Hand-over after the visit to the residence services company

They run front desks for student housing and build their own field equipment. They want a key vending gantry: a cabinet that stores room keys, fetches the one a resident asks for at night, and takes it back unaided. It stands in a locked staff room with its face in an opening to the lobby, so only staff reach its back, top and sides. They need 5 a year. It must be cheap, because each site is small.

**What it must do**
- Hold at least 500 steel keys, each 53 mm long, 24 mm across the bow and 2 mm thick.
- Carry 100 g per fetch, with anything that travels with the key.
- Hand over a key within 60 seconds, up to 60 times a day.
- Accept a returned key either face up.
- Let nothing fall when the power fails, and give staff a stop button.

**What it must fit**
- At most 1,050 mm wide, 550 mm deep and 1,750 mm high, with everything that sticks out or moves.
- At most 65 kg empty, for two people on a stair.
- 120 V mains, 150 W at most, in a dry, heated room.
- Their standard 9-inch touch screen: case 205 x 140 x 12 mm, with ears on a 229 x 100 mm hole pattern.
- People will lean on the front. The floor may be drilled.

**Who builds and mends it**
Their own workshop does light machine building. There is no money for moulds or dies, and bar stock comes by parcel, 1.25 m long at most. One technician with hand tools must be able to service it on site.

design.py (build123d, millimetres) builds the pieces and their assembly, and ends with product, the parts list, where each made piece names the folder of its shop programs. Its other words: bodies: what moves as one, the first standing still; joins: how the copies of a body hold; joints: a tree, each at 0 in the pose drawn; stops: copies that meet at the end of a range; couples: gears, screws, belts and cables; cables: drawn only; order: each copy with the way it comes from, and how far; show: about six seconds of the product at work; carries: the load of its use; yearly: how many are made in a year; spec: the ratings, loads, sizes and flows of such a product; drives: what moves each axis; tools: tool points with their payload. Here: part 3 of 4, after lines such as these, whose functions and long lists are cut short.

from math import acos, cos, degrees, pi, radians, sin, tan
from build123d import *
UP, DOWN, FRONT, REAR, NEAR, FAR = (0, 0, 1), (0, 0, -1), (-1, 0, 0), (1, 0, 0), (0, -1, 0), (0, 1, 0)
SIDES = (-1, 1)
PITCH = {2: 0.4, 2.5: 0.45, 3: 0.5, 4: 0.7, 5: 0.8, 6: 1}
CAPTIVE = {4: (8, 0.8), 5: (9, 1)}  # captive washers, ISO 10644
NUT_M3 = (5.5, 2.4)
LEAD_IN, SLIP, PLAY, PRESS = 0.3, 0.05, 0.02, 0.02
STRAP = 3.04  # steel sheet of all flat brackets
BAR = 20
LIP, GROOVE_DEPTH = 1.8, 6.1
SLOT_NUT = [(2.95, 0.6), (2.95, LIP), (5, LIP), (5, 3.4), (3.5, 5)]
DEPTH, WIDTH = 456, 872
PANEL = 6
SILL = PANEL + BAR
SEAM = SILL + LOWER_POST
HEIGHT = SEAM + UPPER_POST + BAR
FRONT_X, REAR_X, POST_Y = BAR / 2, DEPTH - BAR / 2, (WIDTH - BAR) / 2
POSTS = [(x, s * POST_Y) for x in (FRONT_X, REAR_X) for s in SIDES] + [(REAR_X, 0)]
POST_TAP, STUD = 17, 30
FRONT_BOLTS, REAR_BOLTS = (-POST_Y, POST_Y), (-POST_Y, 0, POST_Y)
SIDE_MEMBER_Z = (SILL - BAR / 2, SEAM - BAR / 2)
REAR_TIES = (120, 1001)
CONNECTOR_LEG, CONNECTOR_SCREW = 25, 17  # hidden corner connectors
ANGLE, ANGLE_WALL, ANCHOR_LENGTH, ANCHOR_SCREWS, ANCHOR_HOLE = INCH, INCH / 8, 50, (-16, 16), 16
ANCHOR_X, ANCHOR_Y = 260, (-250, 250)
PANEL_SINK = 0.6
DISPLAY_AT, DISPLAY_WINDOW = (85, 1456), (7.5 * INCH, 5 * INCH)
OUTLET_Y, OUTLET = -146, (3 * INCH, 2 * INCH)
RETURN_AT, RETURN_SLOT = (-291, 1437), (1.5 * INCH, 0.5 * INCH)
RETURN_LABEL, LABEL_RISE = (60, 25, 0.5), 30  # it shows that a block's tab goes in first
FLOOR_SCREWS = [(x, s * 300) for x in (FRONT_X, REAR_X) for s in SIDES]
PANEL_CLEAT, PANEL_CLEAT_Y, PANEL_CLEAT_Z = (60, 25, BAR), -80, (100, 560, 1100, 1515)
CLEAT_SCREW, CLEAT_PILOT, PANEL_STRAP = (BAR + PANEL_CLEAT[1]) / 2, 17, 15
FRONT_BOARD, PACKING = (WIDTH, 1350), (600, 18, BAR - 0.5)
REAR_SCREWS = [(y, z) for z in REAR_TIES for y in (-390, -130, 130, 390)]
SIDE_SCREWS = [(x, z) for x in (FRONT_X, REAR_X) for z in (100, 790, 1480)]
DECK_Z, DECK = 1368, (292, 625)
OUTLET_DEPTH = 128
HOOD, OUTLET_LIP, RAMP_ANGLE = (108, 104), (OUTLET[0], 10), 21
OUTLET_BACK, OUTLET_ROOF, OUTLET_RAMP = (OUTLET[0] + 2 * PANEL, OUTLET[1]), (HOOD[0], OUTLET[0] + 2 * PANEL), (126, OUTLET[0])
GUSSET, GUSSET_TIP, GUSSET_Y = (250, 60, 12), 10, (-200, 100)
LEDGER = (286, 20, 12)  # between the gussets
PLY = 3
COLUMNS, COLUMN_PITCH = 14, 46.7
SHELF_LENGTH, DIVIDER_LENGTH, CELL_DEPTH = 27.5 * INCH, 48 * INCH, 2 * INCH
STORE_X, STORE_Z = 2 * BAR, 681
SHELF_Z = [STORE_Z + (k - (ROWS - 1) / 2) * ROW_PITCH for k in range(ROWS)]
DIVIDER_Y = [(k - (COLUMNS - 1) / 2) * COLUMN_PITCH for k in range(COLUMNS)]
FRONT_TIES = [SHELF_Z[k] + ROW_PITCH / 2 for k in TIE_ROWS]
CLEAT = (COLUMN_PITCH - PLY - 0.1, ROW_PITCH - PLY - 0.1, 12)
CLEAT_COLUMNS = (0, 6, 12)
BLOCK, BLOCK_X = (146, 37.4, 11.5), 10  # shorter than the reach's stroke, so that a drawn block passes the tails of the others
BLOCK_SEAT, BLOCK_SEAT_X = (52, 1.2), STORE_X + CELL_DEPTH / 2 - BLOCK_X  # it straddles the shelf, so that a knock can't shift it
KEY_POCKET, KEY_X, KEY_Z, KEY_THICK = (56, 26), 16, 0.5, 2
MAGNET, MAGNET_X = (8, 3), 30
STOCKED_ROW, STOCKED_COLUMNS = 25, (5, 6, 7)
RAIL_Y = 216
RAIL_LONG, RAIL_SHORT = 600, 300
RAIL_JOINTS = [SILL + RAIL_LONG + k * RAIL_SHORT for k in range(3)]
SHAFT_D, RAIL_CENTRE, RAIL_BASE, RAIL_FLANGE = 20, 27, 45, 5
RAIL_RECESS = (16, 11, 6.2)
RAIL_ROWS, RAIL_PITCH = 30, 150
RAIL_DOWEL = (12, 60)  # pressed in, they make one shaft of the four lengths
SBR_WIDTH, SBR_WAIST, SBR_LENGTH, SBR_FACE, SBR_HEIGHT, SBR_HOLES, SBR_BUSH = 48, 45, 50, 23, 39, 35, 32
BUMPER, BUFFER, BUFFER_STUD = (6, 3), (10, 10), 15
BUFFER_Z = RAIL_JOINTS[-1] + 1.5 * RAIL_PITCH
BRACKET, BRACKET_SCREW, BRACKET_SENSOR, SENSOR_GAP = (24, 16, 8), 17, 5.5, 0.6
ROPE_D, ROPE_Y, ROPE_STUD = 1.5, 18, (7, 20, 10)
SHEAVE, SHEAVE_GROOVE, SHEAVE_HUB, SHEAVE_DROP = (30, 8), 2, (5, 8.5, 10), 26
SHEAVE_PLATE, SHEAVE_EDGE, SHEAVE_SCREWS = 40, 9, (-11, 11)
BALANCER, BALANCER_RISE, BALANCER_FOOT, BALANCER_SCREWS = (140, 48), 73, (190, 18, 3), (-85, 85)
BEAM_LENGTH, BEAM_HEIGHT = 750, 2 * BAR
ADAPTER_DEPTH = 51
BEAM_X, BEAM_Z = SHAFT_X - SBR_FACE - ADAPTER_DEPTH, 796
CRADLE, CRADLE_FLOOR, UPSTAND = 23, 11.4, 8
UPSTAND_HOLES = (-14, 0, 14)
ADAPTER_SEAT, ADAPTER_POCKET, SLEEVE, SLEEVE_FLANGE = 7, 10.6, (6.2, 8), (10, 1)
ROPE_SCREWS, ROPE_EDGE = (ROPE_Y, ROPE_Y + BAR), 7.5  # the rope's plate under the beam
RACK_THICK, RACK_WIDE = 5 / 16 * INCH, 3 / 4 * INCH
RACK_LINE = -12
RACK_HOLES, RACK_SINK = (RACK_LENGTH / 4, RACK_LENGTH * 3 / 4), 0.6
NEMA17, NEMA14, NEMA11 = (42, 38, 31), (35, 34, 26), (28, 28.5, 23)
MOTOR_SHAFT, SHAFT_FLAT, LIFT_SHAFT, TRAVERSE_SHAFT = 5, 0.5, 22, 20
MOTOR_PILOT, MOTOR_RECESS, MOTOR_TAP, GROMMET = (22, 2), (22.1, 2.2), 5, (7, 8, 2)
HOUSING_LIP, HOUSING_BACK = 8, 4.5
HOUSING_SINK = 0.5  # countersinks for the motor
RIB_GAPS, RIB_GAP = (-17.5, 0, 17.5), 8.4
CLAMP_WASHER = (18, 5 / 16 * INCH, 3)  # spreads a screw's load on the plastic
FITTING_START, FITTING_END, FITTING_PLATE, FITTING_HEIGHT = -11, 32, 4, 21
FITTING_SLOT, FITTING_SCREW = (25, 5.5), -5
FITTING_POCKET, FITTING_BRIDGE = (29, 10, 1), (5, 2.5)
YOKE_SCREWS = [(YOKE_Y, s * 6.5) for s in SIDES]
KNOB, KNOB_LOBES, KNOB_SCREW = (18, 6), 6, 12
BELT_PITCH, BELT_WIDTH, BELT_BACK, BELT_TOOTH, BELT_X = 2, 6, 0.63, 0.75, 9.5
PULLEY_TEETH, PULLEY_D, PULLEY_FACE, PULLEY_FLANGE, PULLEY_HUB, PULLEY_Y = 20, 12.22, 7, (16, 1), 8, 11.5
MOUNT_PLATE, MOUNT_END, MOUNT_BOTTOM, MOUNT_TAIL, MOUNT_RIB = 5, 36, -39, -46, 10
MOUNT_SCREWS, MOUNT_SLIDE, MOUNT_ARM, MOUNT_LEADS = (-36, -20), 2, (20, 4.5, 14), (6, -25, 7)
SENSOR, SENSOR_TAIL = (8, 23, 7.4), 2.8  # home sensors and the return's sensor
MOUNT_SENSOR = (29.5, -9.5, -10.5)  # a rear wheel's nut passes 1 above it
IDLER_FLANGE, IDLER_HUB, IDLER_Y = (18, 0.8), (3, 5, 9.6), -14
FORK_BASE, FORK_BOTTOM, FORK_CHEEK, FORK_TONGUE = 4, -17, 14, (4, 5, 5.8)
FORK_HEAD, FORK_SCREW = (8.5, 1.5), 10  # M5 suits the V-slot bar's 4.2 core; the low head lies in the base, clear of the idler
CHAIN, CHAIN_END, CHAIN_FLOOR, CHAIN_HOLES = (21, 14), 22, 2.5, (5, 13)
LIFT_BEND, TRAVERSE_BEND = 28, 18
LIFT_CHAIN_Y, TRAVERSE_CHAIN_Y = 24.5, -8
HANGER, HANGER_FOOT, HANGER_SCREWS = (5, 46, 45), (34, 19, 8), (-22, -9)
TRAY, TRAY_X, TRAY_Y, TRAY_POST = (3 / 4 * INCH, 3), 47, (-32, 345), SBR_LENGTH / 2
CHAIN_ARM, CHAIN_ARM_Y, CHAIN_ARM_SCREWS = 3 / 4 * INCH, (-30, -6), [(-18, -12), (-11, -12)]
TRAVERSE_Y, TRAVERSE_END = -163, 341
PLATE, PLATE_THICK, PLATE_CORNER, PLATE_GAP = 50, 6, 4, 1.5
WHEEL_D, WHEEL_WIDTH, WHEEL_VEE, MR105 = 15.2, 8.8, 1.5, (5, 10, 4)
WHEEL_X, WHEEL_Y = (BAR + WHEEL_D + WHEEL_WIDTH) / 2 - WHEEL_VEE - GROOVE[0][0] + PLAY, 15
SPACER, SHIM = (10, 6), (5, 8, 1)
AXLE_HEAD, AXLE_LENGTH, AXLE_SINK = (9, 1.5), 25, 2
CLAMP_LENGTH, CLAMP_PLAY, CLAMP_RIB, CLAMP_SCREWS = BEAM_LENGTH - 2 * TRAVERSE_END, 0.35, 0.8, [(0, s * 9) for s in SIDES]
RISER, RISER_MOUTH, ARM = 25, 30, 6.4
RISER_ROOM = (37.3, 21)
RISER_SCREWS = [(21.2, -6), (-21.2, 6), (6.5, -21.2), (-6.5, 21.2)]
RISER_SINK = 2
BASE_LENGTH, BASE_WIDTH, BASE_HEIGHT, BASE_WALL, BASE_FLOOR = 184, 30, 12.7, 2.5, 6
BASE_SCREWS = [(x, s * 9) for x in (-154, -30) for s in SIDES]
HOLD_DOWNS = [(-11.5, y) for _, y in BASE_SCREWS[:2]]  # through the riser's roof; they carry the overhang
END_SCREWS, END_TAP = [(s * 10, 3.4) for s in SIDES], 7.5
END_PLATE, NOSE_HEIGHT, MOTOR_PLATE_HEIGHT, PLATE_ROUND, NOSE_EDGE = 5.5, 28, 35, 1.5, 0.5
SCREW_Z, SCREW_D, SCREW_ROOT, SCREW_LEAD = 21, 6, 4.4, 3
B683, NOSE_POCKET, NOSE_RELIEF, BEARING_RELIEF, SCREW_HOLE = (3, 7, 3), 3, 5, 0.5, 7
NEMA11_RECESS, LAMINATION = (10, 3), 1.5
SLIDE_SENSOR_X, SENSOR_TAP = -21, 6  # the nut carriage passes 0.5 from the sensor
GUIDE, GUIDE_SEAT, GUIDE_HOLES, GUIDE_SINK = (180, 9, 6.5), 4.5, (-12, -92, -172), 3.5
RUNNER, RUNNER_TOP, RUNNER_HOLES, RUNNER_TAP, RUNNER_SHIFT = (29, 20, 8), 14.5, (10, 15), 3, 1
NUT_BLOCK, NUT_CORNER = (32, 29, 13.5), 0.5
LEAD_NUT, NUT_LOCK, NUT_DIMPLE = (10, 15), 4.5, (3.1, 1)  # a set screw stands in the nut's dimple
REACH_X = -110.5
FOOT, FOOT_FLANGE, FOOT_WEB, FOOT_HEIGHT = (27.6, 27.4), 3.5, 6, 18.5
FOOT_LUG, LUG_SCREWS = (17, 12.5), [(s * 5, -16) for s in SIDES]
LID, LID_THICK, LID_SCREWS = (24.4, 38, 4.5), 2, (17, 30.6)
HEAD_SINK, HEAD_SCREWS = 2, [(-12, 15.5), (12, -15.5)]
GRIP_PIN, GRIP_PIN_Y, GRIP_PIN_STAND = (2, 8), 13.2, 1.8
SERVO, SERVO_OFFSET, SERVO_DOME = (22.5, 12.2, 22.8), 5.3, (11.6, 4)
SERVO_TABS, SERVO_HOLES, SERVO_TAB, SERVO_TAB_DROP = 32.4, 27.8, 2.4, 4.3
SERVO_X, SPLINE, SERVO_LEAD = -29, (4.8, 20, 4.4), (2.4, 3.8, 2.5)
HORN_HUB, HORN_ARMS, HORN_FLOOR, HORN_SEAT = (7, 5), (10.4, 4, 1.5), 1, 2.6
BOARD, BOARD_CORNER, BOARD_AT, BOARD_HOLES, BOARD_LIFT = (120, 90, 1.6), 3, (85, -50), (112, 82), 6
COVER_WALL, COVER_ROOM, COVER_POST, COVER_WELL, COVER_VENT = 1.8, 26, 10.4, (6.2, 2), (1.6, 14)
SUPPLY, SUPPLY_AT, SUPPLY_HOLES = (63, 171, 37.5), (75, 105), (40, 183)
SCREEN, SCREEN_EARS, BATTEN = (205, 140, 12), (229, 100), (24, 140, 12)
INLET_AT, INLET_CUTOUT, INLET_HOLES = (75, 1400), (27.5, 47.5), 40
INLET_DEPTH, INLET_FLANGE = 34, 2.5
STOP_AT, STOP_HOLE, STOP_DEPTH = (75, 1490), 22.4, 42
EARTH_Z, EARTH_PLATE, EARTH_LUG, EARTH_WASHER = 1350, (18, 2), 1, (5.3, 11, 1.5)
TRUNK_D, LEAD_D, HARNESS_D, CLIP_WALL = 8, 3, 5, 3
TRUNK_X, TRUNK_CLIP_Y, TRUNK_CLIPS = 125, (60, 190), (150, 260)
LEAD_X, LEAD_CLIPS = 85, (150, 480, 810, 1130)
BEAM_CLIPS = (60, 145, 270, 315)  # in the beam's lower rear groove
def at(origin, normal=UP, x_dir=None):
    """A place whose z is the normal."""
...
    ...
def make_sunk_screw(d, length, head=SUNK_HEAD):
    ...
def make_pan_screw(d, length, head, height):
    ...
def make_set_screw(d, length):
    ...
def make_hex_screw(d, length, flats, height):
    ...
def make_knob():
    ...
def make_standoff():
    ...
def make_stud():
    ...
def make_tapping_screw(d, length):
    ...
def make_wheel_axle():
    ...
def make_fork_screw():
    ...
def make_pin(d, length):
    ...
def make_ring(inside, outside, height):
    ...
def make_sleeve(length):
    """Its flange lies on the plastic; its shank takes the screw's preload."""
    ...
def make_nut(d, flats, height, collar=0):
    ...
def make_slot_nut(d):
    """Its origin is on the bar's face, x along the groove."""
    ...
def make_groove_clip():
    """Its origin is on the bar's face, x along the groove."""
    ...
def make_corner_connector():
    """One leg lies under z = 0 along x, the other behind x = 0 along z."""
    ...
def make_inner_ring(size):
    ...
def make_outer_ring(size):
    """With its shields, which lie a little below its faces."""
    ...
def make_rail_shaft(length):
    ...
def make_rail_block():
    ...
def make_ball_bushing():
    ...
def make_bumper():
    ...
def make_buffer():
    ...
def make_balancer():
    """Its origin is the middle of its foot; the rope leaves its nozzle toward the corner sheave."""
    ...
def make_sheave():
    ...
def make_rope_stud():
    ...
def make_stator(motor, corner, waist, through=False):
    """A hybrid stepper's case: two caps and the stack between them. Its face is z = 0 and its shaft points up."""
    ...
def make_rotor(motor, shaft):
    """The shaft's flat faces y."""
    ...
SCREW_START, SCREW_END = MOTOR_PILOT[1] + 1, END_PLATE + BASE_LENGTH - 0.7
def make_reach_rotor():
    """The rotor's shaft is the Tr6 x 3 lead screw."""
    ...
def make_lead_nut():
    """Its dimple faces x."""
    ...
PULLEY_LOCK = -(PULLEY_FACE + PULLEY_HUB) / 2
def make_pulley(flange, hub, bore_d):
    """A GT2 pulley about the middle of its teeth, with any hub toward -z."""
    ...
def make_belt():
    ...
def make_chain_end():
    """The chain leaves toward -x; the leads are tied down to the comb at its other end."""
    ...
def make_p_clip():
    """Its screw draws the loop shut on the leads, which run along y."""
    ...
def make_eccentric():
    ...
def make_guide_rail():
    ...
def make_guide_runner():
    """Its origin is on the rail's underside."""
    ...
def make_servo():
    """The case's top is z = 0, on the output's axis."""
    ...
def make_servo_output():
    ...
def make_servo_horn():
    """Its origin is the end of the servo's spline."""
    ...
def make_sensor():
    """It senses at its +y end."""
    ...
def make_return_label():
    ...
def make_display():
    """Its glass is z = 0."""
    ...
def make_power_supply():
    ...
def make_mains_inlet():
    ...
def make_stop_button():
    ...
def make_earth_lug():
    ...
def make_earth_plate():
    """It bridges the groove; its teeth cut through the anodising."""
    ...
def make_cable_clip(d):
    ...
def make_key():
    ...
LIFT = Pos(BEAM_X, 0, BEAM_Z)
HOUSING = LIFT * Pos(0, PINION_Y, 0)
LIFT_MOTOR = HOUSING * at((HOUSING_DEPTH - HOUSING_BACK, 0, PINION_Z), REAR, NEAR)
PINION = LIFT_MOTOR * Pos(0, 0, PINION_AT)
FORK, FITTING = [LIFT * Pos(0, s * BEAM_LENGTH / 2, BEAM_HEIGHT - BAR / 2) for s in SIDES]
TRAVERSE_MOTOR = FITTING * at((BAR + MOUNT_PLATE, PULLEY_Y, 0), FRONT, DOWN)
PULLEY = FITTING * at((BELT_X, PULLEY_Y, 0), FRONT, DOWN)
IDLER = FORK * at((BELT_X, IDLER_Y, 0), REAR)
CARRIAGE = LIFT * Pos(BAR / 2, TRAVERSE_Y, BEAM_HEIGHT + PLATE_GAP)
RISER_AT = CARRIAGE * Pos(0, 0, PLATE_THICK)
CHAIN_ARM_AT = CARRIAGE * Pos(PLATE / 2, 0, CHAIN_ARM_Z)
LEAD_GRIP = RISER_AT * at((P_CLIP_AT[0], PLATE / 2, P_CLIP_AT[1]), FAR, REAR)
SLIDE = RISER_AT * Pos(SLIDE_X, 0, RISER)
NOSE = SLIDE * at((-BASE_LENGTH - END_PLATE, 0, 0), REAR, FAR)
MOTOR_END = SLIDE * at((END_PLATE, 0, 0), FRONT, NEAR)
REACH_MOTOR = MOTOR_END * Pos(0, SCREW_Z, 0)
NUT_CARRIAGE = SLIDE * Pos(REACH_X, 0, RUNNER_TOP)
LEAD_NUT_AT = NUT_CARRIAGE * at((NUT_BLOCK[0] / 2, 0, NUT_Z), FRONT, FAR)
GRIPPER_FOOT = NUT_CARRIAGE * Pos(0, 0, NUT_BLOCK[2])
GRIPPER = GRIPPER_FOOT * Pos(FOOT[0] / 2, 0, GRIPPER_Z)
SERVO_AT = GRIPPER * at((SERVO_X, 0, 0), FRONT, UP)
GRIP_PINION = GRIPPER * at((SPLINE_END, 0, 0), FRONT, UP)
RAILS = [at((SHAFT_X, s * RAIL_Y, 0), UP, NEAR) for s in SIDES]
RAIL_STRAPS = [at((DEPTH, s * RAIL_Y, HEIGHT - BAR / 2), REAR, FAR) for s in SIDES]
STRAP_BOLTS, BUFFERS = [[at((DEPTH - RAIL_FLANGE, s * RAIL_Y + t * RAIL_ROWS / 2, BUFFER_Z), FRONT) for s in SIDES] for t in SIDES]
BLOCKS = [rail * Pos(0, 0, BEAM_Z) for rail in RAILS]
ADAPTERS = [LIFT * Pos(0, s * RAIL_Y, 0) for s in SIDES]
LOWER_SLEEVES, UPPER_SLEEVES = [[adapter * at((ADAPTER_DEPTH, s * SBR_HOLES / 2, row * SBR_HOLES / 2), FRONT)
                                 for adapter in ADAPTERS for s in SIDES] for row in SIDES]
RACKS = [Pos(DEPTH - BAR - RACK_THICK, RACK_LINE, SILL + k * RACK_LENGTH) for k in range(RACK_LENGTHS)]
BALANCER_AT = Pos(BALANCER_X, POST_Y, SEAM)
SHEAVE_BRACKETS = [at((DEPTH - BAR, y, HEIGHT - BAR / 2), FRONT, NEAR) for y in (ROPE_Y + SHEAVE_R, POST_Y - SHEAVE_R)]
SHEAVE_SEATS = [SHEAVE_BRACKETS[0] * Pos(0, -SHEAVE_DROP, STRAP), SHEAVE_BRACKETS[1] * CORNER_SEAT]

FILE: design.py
SHEAVES = raised(SHEAVE_SEATS, SHEAVE_HUB[2] / 2)

ROPE_END = LIFT * Pos(ROPE_REACH, ROPE_Y, 0)
STANDOFFS = [LIFT * Pos(TRAY_X, y, 0) for y in ROPE_SCREWS]
HANGER_AT = Pos(BEAM_X + BAR - 2 * LIFT_BEND, POST_Y, SEAM - BAR)
# Each chain end, and the thickness that it is bolted to
CHAIN_ENDS = {
    "hanger": (at((HANGER_AT.position.X, BEAM_LENGTH / 2 + LIFT_CHAIN_Y, SEAM - BAR - HANGER[2]), FRONT, UP), HANGER[0]),
    "mount": (FITTING * at((BAR, LIFT_CHAIN_Y, MOUNT_BOTTOM), FRONT, UP), MOUNT_PLATE),
    "tray": (LIFT * at((TRAY_X, TRAVERSE_CHAIN_Y, TRAY_POST + TRAY[1]), UP, NEAR), TRAY[1]),
    "arm": (CHAIN_ARM_AT * at((CHAIN_ARM_X, TRAVERSE_CHAIN_Y, 0), UP, NEAR), ANGLE_WALL),
}
AXLES = [CARRIAGE * Pos(x, y, 0) for x, y in grid(2 * WHEEL_X, 2 * WHEEL_Y)]
WHEELS = [axle * Pos(0, 0, -PLATE_GAP - BAR / 2) for axle in AXLES]
WHEEL_BEARINGS = [wheel * Pos(0, 0, z) for wheel in WHEELS for z in (SHIM[2] / 2, -SHIM[2] / 2 - MR105[2])]
CELL_Y = [y + COLUMN_PITCH / 2 for y in DIVIDER_Y]
CLEATS = [at((STORE_X, CELL_Y[k], z), REAR, FAR) for z in FRONT_TIES for k in CLEAT_COLUMNS]
PANEL_STRAPS = [at((BAR, PANEL_CLEAT_Y, SILL - BAR / 2), REAR, FAR)]
PANEL_STRAPS += [at((BAR, s * POST_Y, z), REAR, (0, 0, s)) for z in PANEL_CLEAT_Z for s in SIDES]
PANEL_STRAPS += [at((BAR, PANEL_CLEAT_Y, HEIGHT - BAR / 2), REAR, NEAR)]
PANEL_CLEATS = [strap * Pos(0, CLEAT_SCREW, 0) for strap in PANEL_STRAPS]
ANCHORS = [at((BAR, y, SILL - BAR / 2), REAR, FAR) for y in ANCHOR_Y] + [at((ANCHOR_X, WIDTH / 2 - BAR, SILL - BAR / 2), NEAR, REAR)]
KEY_BLOCKS = [Pos(BLOCK_X, CELL_Y[k], SHELF_Z[STOCKED_ROW] + (PLY + BLOCK[2]) / 2 - BLOCK_SEAT[1]) for k in STOCKED_COLUMNS]
OUTLET_AT = Pos(0, OUTLET_Y, DECK_Z)
RAMP = OUTLET_AT * Pos(PANEL * (1 + sin(radians(RAMP_ANGLE))), 0, 0) * Rot(0, -RAMP_ANGLE, 0)
RETURN = Pos(0, *RETURN_AT)
RETURN_SENSOR = RETURN * at(TROUGH_SENSOR_AT, FAR, FRONT)
DISPLAY = at((0, *DISPLAY_AT), REAR, FAR)
INLET = at((INLET_AT[0], WIDTH / 2 + PANEL, INLET_AT[1]), FAR, FRONT)
STOP = at((STOP_AT[0], WIDTH / 2 + PANEL, STOP_AT[1]), FAR, FRONT)
CONTROLLER = Pos(*BOARD_AT, DECK_Z + BOARD_LIFT)
SENSOR_BRACKET = at((DEPTH - BAR, RAIL_Y + SBR_WAIST / 2 + SENSOR_GAP - BRACKET_SCREW, SILL - BAR / 2), FRONT, NEAR)
SENSORS = [
    SENSOR_BRACKET * at((-BRACKET_SCREW, BRACKET_SENSOR, SENSOR[0] / 2), FRONT, UP),
    FITTING * at((*MOUNT_SENSOR[:2], MOUNT_SENSOR[2] - SENSOR[2]), UP, FRONT),
    SLIDE * at((SLIDE_SENSOR_X, BASE_WIDTH / 2, BASE_FLOOR / 2), FAR, FRONT),
]
CONNECTORS = [at((x, s * POST_Y, z), way, inward) for z, way in ((SILL, UP), (SEAM - BAR, DOWN))
              for s in SIDES for x, inward in ((BAR, REAR), (DEPTH - BAR, FRONT))]
EARTH = at((BAR, POST_Y, EARTH_Z), REAR, FAR)
GROOVE_CLIPS = [LIFT * at((BAR, y, BAR / 2), REAR, FAR) for y in BEAM_CLIPS]
CABLE_CLIPS = [Pos(TRUNK_X, y, DECK_Z) for y in TRUNK_CLIP_Y] + [at((x, WIDTH / 2 - BAR, SEAM - BAR / 2), NEAR, UP) for x in TRUNK_CLIPS]


def every(groups):
    return [place for group in groups.values() for place in group]


def behind(places, depth):
    """The same places on the other face of what is this thick."""
    return [place * at((0, 0, -depth), DOWN) for place in places]


def spread(places, offsets):
    return [place * Pos(x, 0, 0) for place in places for x in offsets]


# Slot nuts, on the bars' faces, by what they hold
M4_NUTS = {
    "floor": [at((x, y, PANEL), DOWN, FAR) for x, y in FLOOR_SCREWS],
    "bottom strap": PANEL_STRAPS[:1],
    "lower straps": PANEL_STRAPS[1:-3],
    "upper straps": PANEL_STRAPS[-3:-1],
    "top strap": PANEL_STRAPS[-1:],
    "rear": [at((DEPTH + BAR, y, z), REAR, FAR) for y, z in REAR_SCREWS],
    "side": [at((x, WIDTH / 2, z), FAR, UP) for x, z in SIDE_SCREWS],
    "rack": [rack * at((RACK_THICK, -RACK_LINE, z), FRONT, UP) for rack in RACKS for z in RACK_HOLES],
    "cleats": CLEATS,
    "adapters": [adapter * at((0, y, BAR / 2), FRONT, FAR) for adapter in ADAPTERS for y in UPSTAND_HOLES],
    "housing": [HOUSING * at((BAR / 2, y, 0), DOWN, FAR) for y in RIB_GAPS],
    "rope": [LIFT * at((BAR / 2, y, 0), DOWN, FAR) for y in ROPE_SCREWS],
    "mount": [LIFT * at((BAR / 2, BEAM_LENGTH / 2 + y, 0), DOWN, FAR) for y in MOUNT_SCREWS],
    "hanger": spread([HANGER_AT * at((0, 0, 0), DOWN, REAR)], HANGER_SCREWS),
    "bracket": [SENSOR_BRACKET],
}
M5_NUTS = {
    "front ties": [at((BAR, y, z), REAR, UP) for z in FRONT_TIES for y in FRONT_BOLTS],
    "rear ties": [at((DEPTH, y, z), REAR, UP) for z in REAR_TIES for y in REAR_BOLTS],
    "rails": [at((DEPTH, s * RAIL_Y + t * RAIL_ROWS / 2, z), FRONT, FAR) for z in REAR_TIES for s in SIDES for t in SIDES],
    "rail straps": spread(RAIL_STRAPS, [s * RAIL_ROWS / 2 for s in SIDES]),
    "sheaves": spread(SHEAVE_BRACKETS, SHEAVE_SCREWS),
    "balancer": spread([BALANCER_AT], BALANCER_SCREWS),
    "front anchors": spread(ANCHORS[:-1], ANCHOR_SCREWS),
    "side anchor": spread(ANCHORS[-1:], ANCHOR_SCREWS),
    "fitting": [FITTING * at((0, FITTING_SCREW, 0), FRONT, FAR)],
    "earth": [EARTH * Rot(0, 0, 90)],
}
BOLT_GRIP = BAR - GROOVE_DEPTH
PANEL_SCREWS = {name: raised(M4_NUTS[name], PANEL - PANEL_SINK) for name in ("floor", "rear", "side")}
POST_SCREWS = {
    "bottom": [at((x, y, SILL - BOLT_GRIP), DOWN) for x, y in POSTS],
    "top": [at((x, y, HEIGHT - GROOVE_DEPTH)) for x, y in POSTS],
}
TIE_SCREWS = {name: raised(M5_NUTS[name], BOLT_GRIP) for name in ("front ties", "rear ties")}
SHAFT_SCREWS = {(side, k): [rail * at((0, RAIL_CENTRE - RAIL_RECESS[2], foot + z), FAR) for z in rail_stations(length)]
                for side, rail in enumerate(RAILS) for k, (foot, length) in enumerate([(SILL, RAIL_LONG)] + [(z, RAIL_SHORT) for z in RAIL_JOINTS])}
LOCK_SCREWS = [corner * place * Pos(0, 0, 5 - GROOVE_DEPTH) for corner in CONNECTORS
               for place in (at((CONNECTOR_SCREW, 0, 0)), at((0, 0, CONNECTOR_SCREW), REAR))]
CLAMP_WASHERS = {name: [nut * Pos(0, 0, thick) * Rot(0, 0, 90) for nut in M4_NUTS[name]]
                 for name, thick in (("housing", HOUSING_LIP), ("mount", MOUNT_PLATE))}
PRINT_SCREWS = {
    "mount": raised(CLAMP_WASHERS["mount"], CLAMP_WASHER[2]),
    "hanger": raised(M4_NUTS["hanger"], HANGER_FOOT[2]),
    "bracket": raised(M4_NUTS["bracket"], BRACKET[2]),
}
BUTTON_M4X8 = {name: raised(M4_NUTS[name], STRAP) for name in ("bottom strap", "lower straps", "upper straps", "top strap", "rope")}
BUTTON_M5X8 = {name: raised(M5_NUTS[name], thick) for name, thick in (
    ("rail straps", STRAP), ("sheaves", STRAP), ("balancer", BALANCER_FOOT[2]), ("front anchors", ANGLE_WALL), ("side anchor", ANGLE_WALL))}
CAP_M5X20 = {"sheaves": raised(SHEAVE_SEATS, SHEAVE_HUB[2]), "rail straps": STRAP_BOLTS}
LOCK_NUTS = {"sheaves": behind(SHEAVE_SEATS, STRAP), "rail straps": behind(STRAP_BOLTS, RAIL_FLANGE + STRAP), "rope": behind([ROPE_END], STRAP)}
SUNK_M3X8 = {
    "lift motor": [LIFT_MOTOR * Pos(x, y, HOUSING_BACK - HOUSING_SINK) for x, y in motor_holes(NEMA17)],
    "traverse motor": [TRAVERSE_MOTOR * Pos(x, y, MOUNT_PLATE - HOUSING_SINK) for x, y in motor_holes(NEMA14)],
    "posts": raised(STANDOFFS, TRAY_POST + TRAY[1]),
    "roof": [SLIDE * at((x, y, RISER_ROOM[1] - RISER), DOWN) for x, y in HOLD_DOWNS],
}
BUTTON_M3X10 = {
    **{name: raised(spread([end], CHAIN_HOLES), CHAIN_FLOOR) for name, (end, _) in CHAIN_ENDS.items()},
    "yoke": [FITTING * at((-FITTING_PLATE, y, z), FRONT) for y, z in YOKE_SCREWS],
    "posts": behind(STANDOFFS, STRAP),
}
CAP_M3X12 = {
    "reach sensor": raised(SENSORS[2:], SENSOR[2]),
    "supply": [Pos(x, y, DECK_Z + 2) for x, y in SUPPLY_SCREWS],
    "inlet": [INLET * Pos(s * INLET_HOLES / 2, 0, INLET_FLANGE) for s in SIDES],
}
M3_NUTS = {
    **{name: behind(spread([end], CHAIN_HOLES), thick) for name, (end, thick) in CHAIN_ENDS.items()},
    "knob": [FITTING * at((BELT_X, MOUNT_ARM[0], 0), FAR, REAR)],
    "idler": [FORK * at((BAR, IDLER_Y, 0), REAR)],
    "shelf": [at((x, y, DECK_Z - PANEL), DOWN) for x, y in BOARD_SCREWS + SUPPLY_SCREWS],
    "inlet": [INLET * at((s * INLET_HOLES / 2, 0, -PANEL), DOWN) for s in SIDES],
}
END_PLATE_SCREWS = {name: [plate * at((x, y, 0), DOWN) for x, y in END_SCREWS] for name, plate in (("nose", NOSE), ("motor", MOTOR_END))}
SMALL_TAPPERS = {
    "lid": [GRIPPER * at((0, y, z), REAR) for y, z in grid(*LID_SCREWS)],
    "head": [GRIPPER * at((CHANNEL_X[1] + HEAD_SINK, y, z), FRONT) for y, z in HEAD_SCREWS],
}
RISER_TAPPERS = {"arm": [CHAIN_ARM_AT * at((ANGLE_WALL, y, z), REAR) for y, z in CHAIN_ARM_SCREWS], "clip": raised([LEAD_GRIP], 2)}
SHAFT_SEATS = (MOTOR_SHAFT / 2 - SHAFT_FLAT, MOTOR_SHAFT / 2)
LIFT_RANGE = [SILL + BUMPER[1] + SBR_LENGTH / 2 - BEAM_Z, BUFFER_Z - BUFFER[0] / 2 - SBR_LENGTH / 2 - BEAM_Z]
TRAVERSE_RANGE = [-TRAVERSE_END - TRAVERSE_Y, TRAVERSE_END - TRAVERSE_Y]
REACH_RANGE = [REACH_X + NUT_BLOCK[0] / 2, BASE_LENGTH + REACH_X - NUT_BLOCK[0] / 2]
PAST_SHELF, BLOCK_PULL = TRAVERSE_RANGE[1] - 7, REACH_RANGE[1] - REACH_RANGE[0]


def placed(shape, places):
    return [place * shape for place in places]


if __name__ == "__main__":
    front_member, rear_member, finger, shim = make_front_member(), make_rear_member(), make_finger(), make_ring(*SHIM)
    lock_nut, sensor = make_nut(5, 8, 5, 1.8), make_sensor()
    assembly = Compound(children=[
        # Frame
        *placed(make_lower_post(), [Pos(x, y, SILL) for x, y in POSTS]),  # Lower post
        *placed(make_upper_post(), [Pos(x, y, SEAM) for x, y in POSTS]),  # Upper post
        *placed(make_stud(), [Pos(x, y, SEAM + STUD / 2) for x, y in POSTS]),  # Post stud
        at((FRONT_X, 0, SILL - BAR / 2), DOWN, REAR) * front_member,  # Front member-1
        Pos(FRONT_X, 0, HEIGHT - BAR / 2) * front_member,  # Front member-2
        *placed(front_member, [at((FRONT_X + BAR, 0, z), REAR, UP) for z in FRONT_TIES]),  # Front member
        at((REAR_X, 0, SILL - BAR / 2), DOWN, REAR) * rear_member,  # Rear member-1
        Pos(REAR_X, 0, HEIGHT - BAR / 2) * rear_member,  # Rear member-2
        *placed(rear_member, [at((REAR_X + BAR, 0, z), REAR, UP) for z in REAR_TIES]),  # Rear member
        *placed(make_side_member(), [at((BAR, s * POST_Y, z), REAR, FAR) for z in SIDE_MEMBER_Z for s in SIDES]),  # Side member
        *placed(make_corner_connector(), CONNECTORS),  # Corner connector
        *placed(make_anchor_angle(), ANCHORS),  # Anchor angle
        *placed(make_set_screw(4, 5), LOCK_SCREWS),  # Lock screw
        *placed(make_cap_screw(5, 25), every(POST_SCREWS)),  # Post screw
        *placed(make_washer_screw(5, 20), every(TIE_SCREWS)),  # Tie screw
        *placed(make_slot_nut(4), every(M4_NUTS)),  # Slot nut M4
        *placed(make_slot_nut(5), every(M5_NUTS)),  # Slot nut M5
        *placed(make_button_screw(4, 8), every(BUTTON_M4X8)),  # Button screw M4x8
        *placed(make_button_screw(5, 8), every(BUTTON_M5X8)),  # Button screw M5x8
        # Panels, upper shelf, outlet and return
        at((0, 0, 0), DOWN, REAR) * make_floor(),  # Floor-1
        at((-PANEL, 0, 0), FRONT, NEAR) * make_front_panel(),  # Front panel-1
        at((-PANEL, 0, PANEL + FRONT_BOARD[1] / 2), FRONT, NEAR) * make_front_board(),  # Front board-1
        at((DEPTH + BAR + PANEL, 0, 0), REAR, FAR) * make_rear_panel(),  # Rear panel-1
        at((0, WIDTH / 2 + PANEL, 0), FAR, FRONT) * make_side_panel(),  # Side panel-1
        *placed(make_sunk_screw(4, 10), every(PANEL_SCREWS)),  # Panel screw
        *placed(make_panel_cleat(), PANEL_CLEATS),  # Panel cleat
        *placed(make_panel_packing(), [at((0, 0, z), REAR, FAR) for z in FRONT_TIES]),  # Panel packing
        *placed(make_panel_strap(), PANEL_STRAPS),  # Panel strap
        *placed(make_tapping_screw(3.5, 19), raised(PANEL_CLEATS, STRAP)),  # Strap screw
        Pos(0, 0, DECK_Z - PANEL) * make_upper_shelf(),  # Upper shelf-1
        *placed(make_shelf_gusset(), [at((0, y, DECK_Z - PANEL), NEAR, REAR) for y in GUSSET_Y]),  # Shelf gusset
        at((0, (sum(GUSSET_Y) - GUSSET[2]) / 2, DECK_Z - PANEL - LEDGER[1] / 2), REAR, FAR) * make_shelf_ledger(),  # Shelf ledger-1
        *placed(make_outlet_side(), [OUTLET_AT * at((0, (s * (OUTLET[0] + PANEL) + PANEL) / 2, 0), NEAR, REAR) for s in SIDES]),  # Outlet side
        OUTLET_AT * at((OUTLET_DEPTH, 0, OUTLET[1] / 2), REAR, FAR) * make_outlet_back(),  # Outlet back-1
        OUTLET_AT * Pos(HOOD[0] / 2, 0, HOOD[1]) * make_outlet_roof(),  # Outlet roof-1
        RAMP * Pos(OUTLET_RAMP[0] / 2, 0, 0) * make_outlet_ramp(),  # Outlet ramp-1
        OUTLET_AT * at((0, 0, OUTLET_LIP[1] / 2), REAR, FAR) * make_outlet_lip(),  # Outlet lip-1
        RETURN * make_return_trough(),  # Return trough-1
        RETURN * at((-PANEL, 0, LABEL_RISE), FRONT, NEAR) * make_return_label(),  # Return label-1
        *placed(make_tapping_screw(2.9, 16), [at((x, y, DECK_Z - PANEL), DOWN) for x, y in TROUGH_SCREWS]),  # Trough screw
        # Storage wall
        *placed(make_storage_shelf(), [at((STORE_X + CELL_DEPTH / 2, 0, z), UP, NEAR) for z in SHELF_Z]),  # Storage shelf
        *placed(make_divider(), [at((STORE_X + CELL_DEPTH / 2, y, STORE_Z), NEAR, UP) for y in DIVIDER_Y]),  # Divider
        *placed(make_wall_cleat(), CLEATS),  # Wall cleat
        *placed(make_washer_screw(4, 18), raised(CLEATS, CLEAT[2])),  # Cleat screw
        *placed(make_key_block(), KEY_BLOCKS),  # Key block
        *placed(make_pin(*MAGNET), [block * Pos(MAGNET_X, 0, KEY_Z - MAGNET[1]) for block in KEY_BLOCKS]),  # Key magnet
        *placed(make_key(), [block * Pos(KEY_X, 0, KEY_Z) for block in KEY_BLOCKS]),  # Room key
        # Lift rails and rack
        *placed(make_long_support(), raised(RAILS, SILL)),  # Long support
        *placed(make_short_support(), [rail * Pos(0, 0, z) for rail in RAILS for z in RAIL_JOINTS]),  # Short support
        *placed(make_rail_shaft(RAIL_LONG), raised(RAILS, SILL)),  # Long shaft
        *placed(make_rail_shaft(RAIL_SHORT), [rail * Pos(0, 0, z) for rail in RAILS for z in RAIL_JOINTS]),  # Short shaft
        *placed(make_pin(*RAIL_DOWEL), [rail * Pos(0, 0, z - RAIL_DOWEL[1] / 2) for rail in RAILS for z in RAIL_JOINTS]),  # Shaft dowel
        *placed(make_cap_screw(6, 20), every(SHAFT_SCREWS)),  # Shaft screw
        *placed(make_cap_screw(5, 10), raised(M5_NUTS["rails"], RAIL_FLANGE)),  # Rail screw
        *placed(make_rail_strap(), RAIL_STRAPS),  # Rail strap
        *placed(make_bumper(), [at((DEPTH - BAR + BUMPER[0] / 2, s * RAIL_Y + 17, SILL), DOWN) for s in SIDES]),  # Bottom bumper
        *placed(make_buffer(), BUFFERS),  # Top buffer
        *placed(make_nut(5, 8, 4.7), behind(BUFFERS, RAIL_FLANGE + STRAP)),  # Buffer nut
        *placed(make_rack(), RACKS),  # Rack
        *placed(make_sunk_screw(4, 12), raised(M4_NUTS["rack"], RACK_THICK - RACK_SINK)),  # Rack screw
        SENSOR_BRACKET * make_sensor_bracket(),  # Sensor bracket-1
        # Balancer
        BALANCER_AT * make_balancer(),  # Balancer-1
        SHEAVE_BRACKETS[0] * make_sheave_plate(),  # Sheave plate-1
        SHEAVE_BRACKETS[1] * make_corner_bracket(),  # Corner bracket-1
        *placed(make_sheave(), SHEAVES),  # Sheave
        *placed(make_ring(*SHEAVE_HUB), SHEAVE_SEATS),  # Sheave hub
        *placed(make_cap_screw(5, 20), every(CAP_M5X20)),  # Cap screw M5x20
        *placed(lock_nut, every(LOCK_NUTS)),  # Lock nut M5
        LIFT * Pos(0, 0, -STRAP) * make_rope_plate(),  # Rope plate-1
        ROPE_END * make_rope_stud(),  # Rope stud-1
        # Lift link
        *placed(make_rail_block(), BLOCKS),  # Rail block
        *placed(make_ball_bushing(), BLOCKS),  # Ball bushing
        *placed(make_set_screw(5, 6), [block * at((SBR_BUSH / 2 + 6, 0, 0), REAR) for block in BLOCKS]),  # Bushing screw
        *placed(make_beam_adapter(), ADAPTERS),  # Beam adapter
        *placed(make_sleeve(ADAPTER_SEAT), UPPER_SLEEVES),  # Short sleeve
        *placed(make_sleeve(ADAPTER_DEPTH - CRADLE), LOWER_SLEEVES),  # Long sleeve
        *placed(make_cap_screw(6, 16), raised(UPPER_SLEEVES, ADAPTER_SEAT + SLEEVE_FLANGE[1])),  # Upper block screw
        *placed(make_cap_screw(6, 40), raised(LOWER_SLEEVES, ADAPTER_DEPTH - CRADLE + SLEEVE_FLANGE[1])),  # Lower block screw
        LIFT * at((BAR / 2, 0, BEAM_HEIGHT / 2), NEAR, REAR) * make_beam(),  # Beam-1
        *placed(make_washer_screw(4, 14, low=True), raised(M4_NUTS["adapters"], UPSTAND)),  # Adapter screw
        # Lift drive
        HOUSING * make_lift_housing(),  # Lift housing-1
        *placed(make_clamp_washer(), every(CLAMP_WASHERS)),  # Clamp washer
        *placed(make_cap_screw(4, 16), raised(CLAMP_WASHERS["housing"], CLAMP_WASHER[2])),  # Housing screw
        LIFT_MOTOR * make_stator(NEMA17, 4, 6),  # Lift motor-1
        LIFT_MOTOR * make_rotor(NEMA17, LIFT_SHAFT),  # Lift rotor-1
        PINION * make_lift_pinion(),  # Lift pinion-1
        *placed(make_set_screw(3, 3), [PINION * lock * Pos(0, 0, r + 3) for lock, r in zip(PINION_LOCKS, SHAFT_SEATS)]),  # Pinion screw
        *placed(make_sunk_screw(3, 8), every(SUNK_M3X8)),  # Sunk screw M3x8
        # Traverse drive
        FITTING * make_end_fitting(),  # End fitting-1
        *placed(make_cap_screw(5, 8), raised(M5_NUTS["fitting"], FITTING_PLATE - FITTING_POCKET[2])),  # Fitting screw
        FITTING * make_tension_yoke(),  # Tension yoke-1
        FITTING * at((BELT_X, FITTING_END, 0), FAR) * make_knob(),  # Tension knob-1
        FITTING * make_motor_mount(),  # Motor mount-1
        *placed(make_washer_screw(4, 14), every(PRINT_SCREWS)),  # Washer screw
        TRAVERSE_MOTOR * make_stator(NEMA14, 1.2, 1.8),  # Traverse motor-1
        TRAVERSE_MOTOR * make_rotor(NEMA14, TRAVERSE_SHAFT),  # Traverse rotor-1
        PULLEY * make_pulley(PULLEY_FLANGE, PULLEY_HUB, MOTOR_SHAFT + PLAY),  # Drive pulley-1
        PULLEY * at((0, SHAFT_SEATS[0] + 4, PULLEY_LOCK), FAR) * make_set_screw(3, 4),  # Pulley screw-1
        FORK * make_idler_fork(),  # Idler fork-1
        FORK * at((BAR / 2, FORK_HEAD[1] - FORK_BASE, 0), NEAR) * make_fork_screw(),  # Fork screw-1
        IDLER * make_pulley(IDLER_FLANGE, 0, IDLER_HUB[1] + 2 * SLIP),  # Idler-1
        IDLER * Pos(0, 0, -IDLER_HUB[2] / 2) * make_ring(*IDLER_HUB),  # Idler hub-1
        FORK * at((0, IDLER_Y, 0), FRONT) * make_button_screw(3, 25),  # Idler screw-1
        LIFT * Pos(BELT_X, 0, BEAM_HEIGHT - BAR / 2) * make_belt(),  # Belt-1
        # Traverse link
        CARRIAGE * make_carriage_plate(),  # Carriage plate-1
        CARRIAGE * make_belt_clamp(),  # Belt clamp-1
        *placed(make_tapping_screw(2.2, 9.5), [RISER_AT * Pos(x, y, 0) for x, y in CLAMP_SCREWS]),  # Clamp screw

        *placed(make_wheel_axle(), raised(AXLES, PLATE_THICK - AXLE_SINK)),  # Wheel axle
        *placed(make_ring(5.1, *SPACER), raised(AXLES[:2], -SPACER[1])),  # Wheel spacer
        *placed(make_eccentric(), [axle * Rot(0, 0, s * 90) for axle, s in zip(AXLES[2:], SIDES)]),  # Eccentric spacer
        *placed(shim, raised(AXLES, -SPACER[1] - SHIM[2]) + raised(WHEELS, -SHIM[2] / 2)),  # Wheel shim
        *placed(make_v_wheel(), WHEELS),  # V wheel
        *placed(make_inner_ring(MR105), WHEEL_BEARINGS),  # Wheel bearing inner
        *placed(make_outer_ring(MR105), WHEEL_BEARINGS),  # Wheel bearing outer
        *placed(lock_nut, behind(WHEELS, SHIM[2] / 2 + MR105[2])),  # Wheel nut
        RISER_AT * make_riser(),  # Riser-1
        *placed(make_sunk_screw(3, 16, RISER_SINK), [CARRIAGE * at((x, y, 0), DOWN) for x, y in RISER_SCREWS]),  # Riser screw
        # Reach slide
        SLIDE * make_slide_base(),  # Slide base-1
        *placed(make_sunk_screw(3, 12), [SLIDE * at((x, y, -ARM), DOWN) for x, y in BASE_SCREWS]),  # Base screw
        NOSE * make_nose_plate(),  # Nose plate-1
        MOTOR_END * make_motor_plate(),  # Motor plate-1
        *placed(make_sunk_screw(2.5, 12), every(END_PLATE_SCREWS)),  # End plate screw
        SLIDE * Pos(-BASE_LENGTH / 2, 0, GUIDE_SEAT) * make_guide_rail(),  # Guide rail-1
        SLIDE * Pos(REACH_X + RUNNER_SHIFT, 0, GUIDE_SEAT) * make_guide_runner(),  # Guide runner-1
        *placed(make_cap_screw(3, 8), [SLIDE * Pos(x, 0, GUIDE_SEAT + GUIDE[2] - GUIDE_SINK) for x in GUIDE_HOLES]),  # Cap screw M3x8
        REACH_MOTOR * make_stator(NEMA11, 1.2, 1.8, through=True),  # Reach motor-1
        REACH_MOTOR * make_reach_rotor(),  # Lead screw-1
        *placed(make_hex_screw(2.5, 30, 5, 1.7), behind([REACH_MOTOR * Pos(x, y) for x, y in motor_holes(NEMA11)], NEMA11[1] - NEMA11_RECESS[1])),  # Reach motor screw
        NOSE * Pos(0, SCREW_Z, END_PLATE - NOSE_POCKET) * make_inner_ring(B683),  # Bearing 683 inner-1
        NOSE * Pos(0, SCREW_Z, END_PLATE - NOSE_POCKET) * make_outer_ring(B683),  # Bearing 683 outer-1
        NUT_CARRIAGE * make_nut_carriage(),  # Nut carriage-1
        LEAD_NUT_AT * make_lead_nut(),  # Lead nut-1
        LEAD_NUT_AT * at((LEAD_NUT[0] / 2 - NUT_DIMPLE[1] + 10, 0, NUT_LOCK), REAR) * make_set_screw(3, 10),  # Nut screw-1
        # Gripper
        GRIPPER_FOOT * make_gripper_foot(),  # Gripper foot-1
        *placed(make_sunk_screw(3, 20), [GRIPPER_FOOT * Pos(x, y, FOOT_FLANGE) for x, y in RUNNER_SCREWS]),  # Foot screw
        GRIPPER * make_gripper_body(),  # Gripper body-1
        GRIPPER * make_gripper_lid(),  # Gripper lid-1
        GRIPPER * make_gripper_head(),  # Gripper head-1
        GRIPPER * finger,  # Finger-1
        GRIPPER * Rot(180, 0, 0) * finger,  # Finger-2
        *placed(make_pin(*GRIP_PIN), [GRIPPER * at((CHANNEL_X[1] - GRIP_PIN_STAND, y, z), REAR) for y, z in GRIP_PINS]),  # Finger pin
        SERVO_AT * make_servo(),  # Servo-1
        SERVO_AT * make_servo_output(),  # Servo output-1
        GRIP_PINION * make_servo_horn(),  # Servo horn-1
        GRIP_PINION * make_gripper_pinion(),  # Gripper pinion-1
        GRIP_PINION * Pos(0, 0, HORN_SEAT) * make_pan_screw(2.5, 6, 5, 2.1),  # Horn screw-1
        *placed(make_tapping_screw(2.2, 6.5), every(SMALL_TAPPERS)),  # Small tapping screw
        *placed(make_tapping_screw(2.2, 9.5), [GRIPPER * at((SERVO_SEAT - SERVO_TAB, y, z), FRONT) for y, z in SERVO_SCREWS]),  # Servo screw
        *placed(make_tapping_screw(2.9, 13), [GRIPPER * at((-FOOT[0], y, z), FRONT) for y, z in LUG_SCREWS]),  # Lug screw
        # Cable ways
        *placed(make_chain_end(), [end for end, _ in CHAIN_ENDS.values()]),  # Chain end
        HANGER_AT * make_chain_hanger(),  # Chain hanger-1
        LIFT * Pos(TRAY_X, 0, TRAY_POST) * make_chain_tray(),  # Chain tray-1
        *placed(make_standoff(), STANDOFFS),  # Tray post
        CHAIN_ARM_AT * make_chain_arm(),  # Chain arm-1
        LEAD_GRIP * make_p_clip(),  # P-clip-1
        *placed(make_button_screw(3, 10), every(BUTTON_M3X10)),  # Button screw M3x10
        *placed(make_tapping_screw(2.9, 9.5), every(RISER_TAPPERS)),  # Short tapping screw
        *placed(make_groove_clip(), GROOVE_CLIPS),  # Groove clip
        *placed(make_cable_clip(TRUNK_D), CABLE_CLIPS),  # Cable clip
        *placed(make_cable_clip(LEAD_D), [at((LEAD_X, WIDTH / 2, z), NEAR, REAR) for z in LEAD_CLIPS]),  # Lead clip
        # Electrics
        *placed(sensor, SENSORS),  # Home sensor
        RETURN_SENSOR * sensor,  # Return sensor-1
        *placed(make_tapping_screw(2.9, 16), raised([*SENSORS[:2], RETURN_SENSOR], SENSOR[2])),  # Sensor screw
        CONTROLLER * make_controller_board(),  # Controller board-1
        CONTROLLER * make_board_cover(),  # Board cover-1
        *placed(make_ring(3.2, 6, BOARD_LIFT), [Pos(x, y, DECK_Z) for x, y in BOARD_SCREWS]),  # Board spacer
        *placed(make_cap_screw(3, 20), [CONTROLLER * Pos(x, y, BOARD[2] + COVER_WELL[1]) for x, y in grid(*BOARD_HOLES)]),  # Board screw
        Pos(*SUPPLY_AT, DECK_Z) * make_power_supply(),  # Power supply-1
        *placed(make_cap_screw(3, 12), every(CAP_M3X12)),  # Cap screw M3x12
        *placed(make_nut(3, *NUT_M3), every(M3_NUTS)),  # Nut M3
        DISPLAY * make_display(),  # Display-1
        *placed(make_display_batten(), [DISPLAY * Pos(s * SCREEN_EARS[0] / 2, 0, 0) for s in SIDES]),  # Display batten
        *placed(make_tapping_screw(3.5, 13), [DISPLAY * Pos(x, y, SCREEN[2] + 2) for x, y in grid(*SCREEN_EARS)]),  # Display screw
        INLET * make_mains_inlet(),  # Mains inlet-1
        STOP * make_stop_button(),  # Stop button-1
        STOP * at((0, 0, -PANEL), DOWN) * make_ring(22, 28, 5),  # Stop button nut-1
        EARTH * make_earth_plate(),  # Earth plate-1
        EARTH * Pos(0, 0, EARTH_PLATE[1]) * make_earth_lug(),  # Earth lug-1
        EARTH * Pos(0, 0, EARTH_PLATE[1] + EARTH_LUG) * make_ring(*EARTH_WASHER),  # Earth washer-1
        EARTH * Pos(0, 0, EARTH_PLATE[1] + EARTH_LUG + EARTH_WASHER[2]) * make_cap_screw(5, 10),  # Earth screw-1
    ])


# ---------------------------------------------------------------- product

def point(place, x=0, y=0, z=0):
    return [round(v, 3) for v in (place * Pos(x, y, z)).position]


def outward(place, sign=1):
    return [round(sign * v, 4) for v in place.z_axis.direction]


def copies(piece, first, last=None):
    """Piece-1 to Piece-first, or Piece-first to Piece-last."""
    return [f"{piece}-{k}" for k in (range(first, last + 1) if last else range(1, first + 1))]


def among(piece, groups, *keys):
    """The copies that stand in these groups of places."""
    owners = [key for key, group in groups.items() for _ in group]
    return [f"{piece}-{k + 1}" for k, owner in enumerate(owners) if owner in keys]


def one(*pieces):
    return [f"{piece}-1" for piece in pieces]


def put(names, way=UP, travel=60, **more):
    return {"put": [names] if isinstance(names, str) else names, "from": way, "travel": travel, **more}


def group(name, *steps):
    return {"group": name, "steps": list(steps)}


def m4_nuts(*keys):
    return among("Slot nut M4", M4_NUTS, *keys)


def m5_nuts(*keys):
    return among("Slot nut M5", M5_NUTS, *keys)


def m3_nuts(*keys):
    return among("Nut M3", M3_NUTS, *keys)


def m3_buttons(*keys):
    return among("Button screw M3x10", BUTTON_M3X10, *keys)


def m4_buttons(*keys):
    return among("Button screw M4x8", BUTTON_M4X8, *keys)


def m5_buttons(*keys):
    return among("Button screw M5x8", BUTTON_M5X8, *keys)


def m3_sunk(*keys):
    return among("Sunk screw M3x8", SUNK_M3X8, *keys)


def chain_end(name):
    return f"Chain end-{list(CHAIN_ENDS).index(name) + 1}"


def bearing(name, k=1):
    return [f"{name} inner-{k}", f"{name} outer-{k}"]


def thread(d, start, end, male=False, pitch=None):
    return {"male": male, "d": d, "pitch": pitch or PITCH[d], "from": start, "to": end}


def bought(name, finish, material, grams, *threads, **more):
    return {"bought": name, "finish": finish, "material": material, "grams": grams, **({"threads": list(threads)} if threads else {}), **more}


EXTRUSION, ALUMINIUM, STEEL, SHEET_STEEL = "aluminium 6063-T6", "aluminium 6061-T6", "steel C45", "mild steel S235"
BLACK, DARK, GREY = "#1c1c1c anodised aluminium", "#3a3a3a anodised aluminium", "#868686 anodised aluminium"
BOARD_COLOUR, PRINT_GREY, GREEN = "#b8ac93 paint", "#7f8291 plastic", "#23552b plastic"
MADE = [
    *[(name, EXTRUSION, DARK) for name in ("Lower post", "Upper post", "Front member", "Rear member", "Side member", "Anchor angle", "Chain arm")],
    ("Beam", EXTRUSION, "#505050 anodised aluminium"), ("Slide base", EXTRUSION, BLACK),
    *[(name, "MDF", BOARD_COLOUR) for name in ("Floor", "Front panel", "Front board", "Rear panel", "Side panel", "Upper shelf",
                                               "Outlet side", "Outlet back", "Outlet roof", "Outlet ramp", "Outlet lip")],
    *[(name, "plywood", "plywood") for name in ("Storage shelf", "Divider", "Wall cleat", "Display batten", "Shelf ledger", "Shelf gusset")],
    ("Panel cleat", "beech", "beech"), ("Panel packing", "beech", "beech"),
    *[(name, EXTRUSION, GREY) for name in ("Long support", "Short support")],
    *[(name, SHEET_STEEL, "blackened steel") for name in ("Panel strap", "Rail strap", "Sheave plate", "Corner bracket", "Rope plate", "Clamp washer")],
    *[(name, "PETG", PRINT_GREY) for name in ("Beam adapter", "Lift housing", "Riser")],
    *[(name, ALUMINIUM, DARK) for name in ("Carriage plate", "Chain tray")],
    *[(name, ALUMINIUM, BLACK) for name in ("Nut carriage", "Tension yoke")],
    *[(name, ALUMINIUM, "aluminium") for name in ("Nose plate", "Motor plate")],
    *[(name, STEEL, "steel") for name in ("Rack", "Lift pinion")],
    *[(name, "PA12", "#7c7c7c plastic") for name in ("Gripper foot", "Gripper body", "Gripper lid")],
    *[(name, "PA12", GREEN) for name in ("Gripper head", "Finger", "Gripper pinion")],
    *[(name, "PA12", "black plastic") for name in ("Belt clamp", "Motor mount", "Idler fork")],
    *[(name, "PETG", "black plastic") for name in ("End fitting", "Sensor bracket", "Chain hanger", "Return trough", "Board cover")],
    ("V wheel", "acetal (POM)", "black plastic"), ("Key block", "PETG", "#2f5fa8 plastic"), ("Controller board", "FR4", "green"),
]
# Studs, set screws and the screws of the moving links go in with medium threadlocker, which is not listed as a join
STANDARD = {
    "Post stud": "ROD M5x30", "Lock screw": "ISO4026 M4x5", "Bushing screw": "ISO4026 M5x6",
    "Pinion screw": "ISO4026 M3x3", "Pulley screw": "ISO4026 M3x4", "Nut screw": "ISO4026 M3x10",
    "Post screw": "ISO4762 M5x25", "Shaft screw": "ISO4762 M6x20", "Rail screw": "ISO4762 M5x10", "Cap screw M5x20": "ISO4762 M5x20",
    "Upper block screw": "ISO4762 M6x16", "Lower block screw": "ISO4762 M6x40", "Fitting screw": "ISO4762 M5x8", "Housing screw": "ISO4762 M4x16",
    "Cap screw M3x8": "ISO4762 M3x8", "Cap screw M3x12": "ISO4762 M3x12", "Board screw": "ISO4762 M3x20",
    "Reach motor screw": "ISO4017 M2.5x30", "Earth screw": "ISO4762 M5x10",
    "Panel screw": "ISO10642 M4x10", "Rack screw": "ISO10642 M4x12", "Sunk screw M3x8": "ISO10642 M3x8",
    "Base screw": "ISO10642 M3x12", "Foot screw": "ISO10642 M3x20", "End plate screw": "ISO10642 M2.5x12",
    "Button screw M3x10": "ISO7380 M3x10", "Button screw M4x8": "ISO7380 M4x8", "Button screw M5x8": "ISO7380 M5x8", "Idler screw": "ISO7380 M3x25",
    "Horn screw": "ISO7045 M2.5x6", "Riser screw": "WOOD 3x16", "Small tapping screw": "TAPPING 2.2x6.5",
    "Servo screw": "TAPPING 2.2x9.5", "Clamp screw": "TAPPING 2.2x9.5", "Short tapping screw": "TAPPING 2.9x9.5", "Lug screw": "TAPPING 2.9x13",
    "Sensor screw": "TAPPING 2.9x16", "Trough screw": "TAPPING 2.9x16", "Display screw": "TAPPING 3.5x13", "Strap screw": "TAPPING 3.5x19",
    "Buffer nut": "ISO4032 M5", "Nut M3": "ISO4032 M3", "Finger pin": "ISO2338 2x8", "Key magnet": "MAGNET 8x3", "Bottom bumper": "FOOT 6x3",
    **{f"Bearing 683 {ring}": "BEARING 683" for ring in ("inner", "outer")},
}
FINISHES = {"Panel screw": BOARD_COLOUR, "Rack screw": "zinc steel",
            **dict.fromkeys(("Post screw", "Shaft screw", "Lock screw", "Bushing screw", "Nut screw", "Reach motor screw",
                             "Button screw M4x8", "Button screw M5x8", "Housing screw"), "blackened steel")}
LIFT_STEPPER = "NEMA 17 stepper motor 42 x 38, 0.45 N m, 1.5 A"
TRAVERSE_STEPPER = "NEMA 14 stepper motor 35 x 34, 0.18 N m, 1 A"
REACH_STEPPER = "NEMA 11 stepper motor 28 x 28 with Tr6 x 3 lead screw, 0.06 N m, 0.67 A"
SBR20UU, MGN9C = "SBR20UU open linear ball bearing block", "MGN9C miniature linear guide 180"
MG90S, MR105ZZ = "MG90S micro servo 5 V, 0.18 N m", "MR105ZZ ball bearing 5 x 10 x 4"
GT2_IDLER, ROPE_SHEAVE = "GT2 idler on ball bearings, 20 teeth, 3 mm bore", "rope sheave 30 x 8 on a ball bearing, 5 mm bore"


def shaft_threads(length):
    return [thread(6, (0, SHAFT_D / 2, z), (0, SHAFT_D / 2 - 12, z)) for z in rail_stations(length)]


def motor_threads(motor):
    return [thread(3, (x, y, 0), (x, y, -MOTOR_TAP)) for x, y in motor_holes(motor)]


def washer_screw(d, length, head, finish, grams):
    return bought(f"socket {head} screw M{d} x {length} with captive washer", finish, "steel", grams,
                  thread(d, (0, 0, 0), (0, 0, CAPTIVE[d][1] - length), True))


UNITS = {
    **{f"Slot nut M{d}": bought(f"V-slot T-nut M{d} with sprung ball", "blackened steel", "steel", 2,
                                thread(d, (0, 0, -SLOT_NUT[0][1]), (0, 0, -SLOT_NUT[-1][1]))) for d in (4, 5)},
    "Tie screw": washer_screw(5, 20, "cap", "blackened steel", 5),
    "Cleat screw": washer_screw(4, 18, "cap", "blackened steel", 3),
    "Washer screw": washer_screw(4, 14, "cap", "blackened steel", 2.6),
    "Adapter screw": washer_screw(4, 14, "button head", "zinc steel", 2),
    "Corner connector": bought("V-slot hidden corner connector", "blackened steel", "steel", 12,
                               thread(4, (CONNECTOR_SCREW, 0, 0), (CONNECTOR_SCREW, 0, -5)),
                               thread(4, (0, 0, CONNECTOR_SCREW), (-5, 0, CONNECTOR_SCREW))),
    "Long shaft": bought("SBR20 hardened shaft 20 x 600, tapped M6, ends bored 12 P6", "steel", "hardened shaft steel", 1415, *shaft_threads(RAIL_LONG)),
    "Short shaft": bought("SBR20 hardened shaft 20 x 300, tapped M6, ends bored 12 P6", "steel", "hardened shaft steel", 680, *shaft_threads(RAIL_SHORT)),
    "Shaft dowel": bought("ISO 8734 hardened dowel pin 12 x 60", "steel", "bearing steel 100Cr6", 53),
    "Rail block": bought(SBR20UU, GREY, "aluminium", 125,
                         *[thread(6, (x, -SBR_FACE, z), (x, 12 - SBR_FACE, z)) for x, z in grid(SBR_HOLES, SBR_HOLES)],
                         thread(5, (SBR_WAIST / 2, 0, 0), (SBR_BUSH / 2, 0, 0))),
    "Ball bushing": bought(SBR20UU, "blackened steel", "steel", 75),
    "Short sleeve": bought("flanged steel compression sleeve 6.2 x 8 x 7", "zinc steel", "steel", 1.1),
    "Long sleeve": bought("flanged steel compression sleeve 6.2 x 8 x 28", "zinc steel", "steel", 4.4),
    "Top buffer": bought("rubber buffer 10 x 10 with M5 stud", "black rubber", "rubber", 3, thread(5, (0, 0, 0), (0, 0, -BUFFER_STUD), True)),
    "Balancer": bought("zero-gravity spring balancer 2 to 4 kg, 2.5 m stroke, 1.5 mm wire rope, with drop lock and foot", "black paint", "aluminium", 1800),
    "Sheave": bought(ROPE_SHEAVE, "black plastic", "PA6", 8),
    "Sheave hub": bought(ROPE_SHEAVE, "steel", "steel", 3),
    "Rope stud": bought("swaged stud terminal M5 for 1.5 mm wire rope", "stainless steel", "stainless steel", 5,
                        thread(5, (0, 0, 0), (0, 0, -ROPE_STUD[2]), True)),
    "Lift motor": bought(LIFT_STEPPER, "#4a4a4a paint", "steel", 215, *motor_threads(NEMA17)),
    "Lift rotor": bought(LIFT_STEPPER, "steel", "steel", 65),
    "Traverse motor": bought(TRAVERSE_STEPPER, "black paint", "steel", 130, *motor_threads(NEMA14)),
    "Traverse rotor": bought(TRAVERSE_STEPPER, "steel", "steel", 40),
    "Drive pulley": bought("GT2 pulley, 20 teeth, 5 mm bore", "aluminium", "aluminium", 6,
                           thread(3, (0, PULLEY_FLANGE[0] / 2, PULLEY_LOCK), (0, MOTOR_SHAFT / 2, PULLEY_LOCK))),
    "Idler": bought(GT2_IDLER, "black paint", "aluminium", 4),
    "Idler hub": bought(GT2_IDLER, "steel", "steel", 1),
    "Belt": bought("GT2 timing belt, 6 wide, glass cord, cut to 1590", "black rubber", "rubber", 12),
    "Tension knob": bought("lobed thumb screw M3 x 12", "black plastic", "steel", 3, thread(3, (0, 0, 0), (0, 0, -KNOB_SCREW), True)),
    "Reach motor": bought(REACH_STEPPER, "black paint", "steel", 85),
    "Lead screw": bought(REACH_STEPPER, "blackened steel", "steel", 55, thread(SCREW_D, (0, 0, SCREW_START), (0, 0, SCREW_END), True, SCREW_LEAD)),
    "Lead nut": bought("lead screw nut Tr6 x 3, 10 x 15, dimpled for a set screw", "black plastic", "acetal (POM)", 1,
                       thread(SCREW_D, (0, 0, 0), (0, 0, LEAD_NUT[1]), False, SCREW_LEAD)),
    "Guide rail": bought(MGN9C, "steel", "steel", 68),
    "Guide runner": bought(MGN9C, "blackened steel", "steel", 16,
                           *[thread(3, (x, y, RUNNER_TOP - GUIDE_SEAT), (x, y, RUNNER_TOP - GUIDE_SEAT - RUNNER_TAP))
                             for x, y in grid(*RUNNER_HOLES)]),
    "Servo": bought(MG90S, "black plastic", "ABS", 12),
    "Servo output": bought(MG90S, "brass", "brass", 1.4, thread(2.5, (0, 0, SERVO_DOME[1] + SPLINE[2]), (0, 0, SERVO_DOME[1] + SPLINE[2] - 5))),
    "Servo horn": bought("two-armed servo horn, 20-tooth 4.8 mm spline, clipped to 10.4", "white plastic", "PA6", 0.2),
    "Fork screw": bought("low-profile socket screw M5 x 10, head 8.5 x 1.5", "zinc steel", "steel", 2, thread(5, (0, 0, 0), (0, 0, -FORK_SCREW), True)),
    "Wheel axle": bought("low-profile socket screw M5 x 25", "zinc steel", "steel", 4, thread(5, (0, 0, 0), (0, 0, -AXLE_LENGTH), True)),
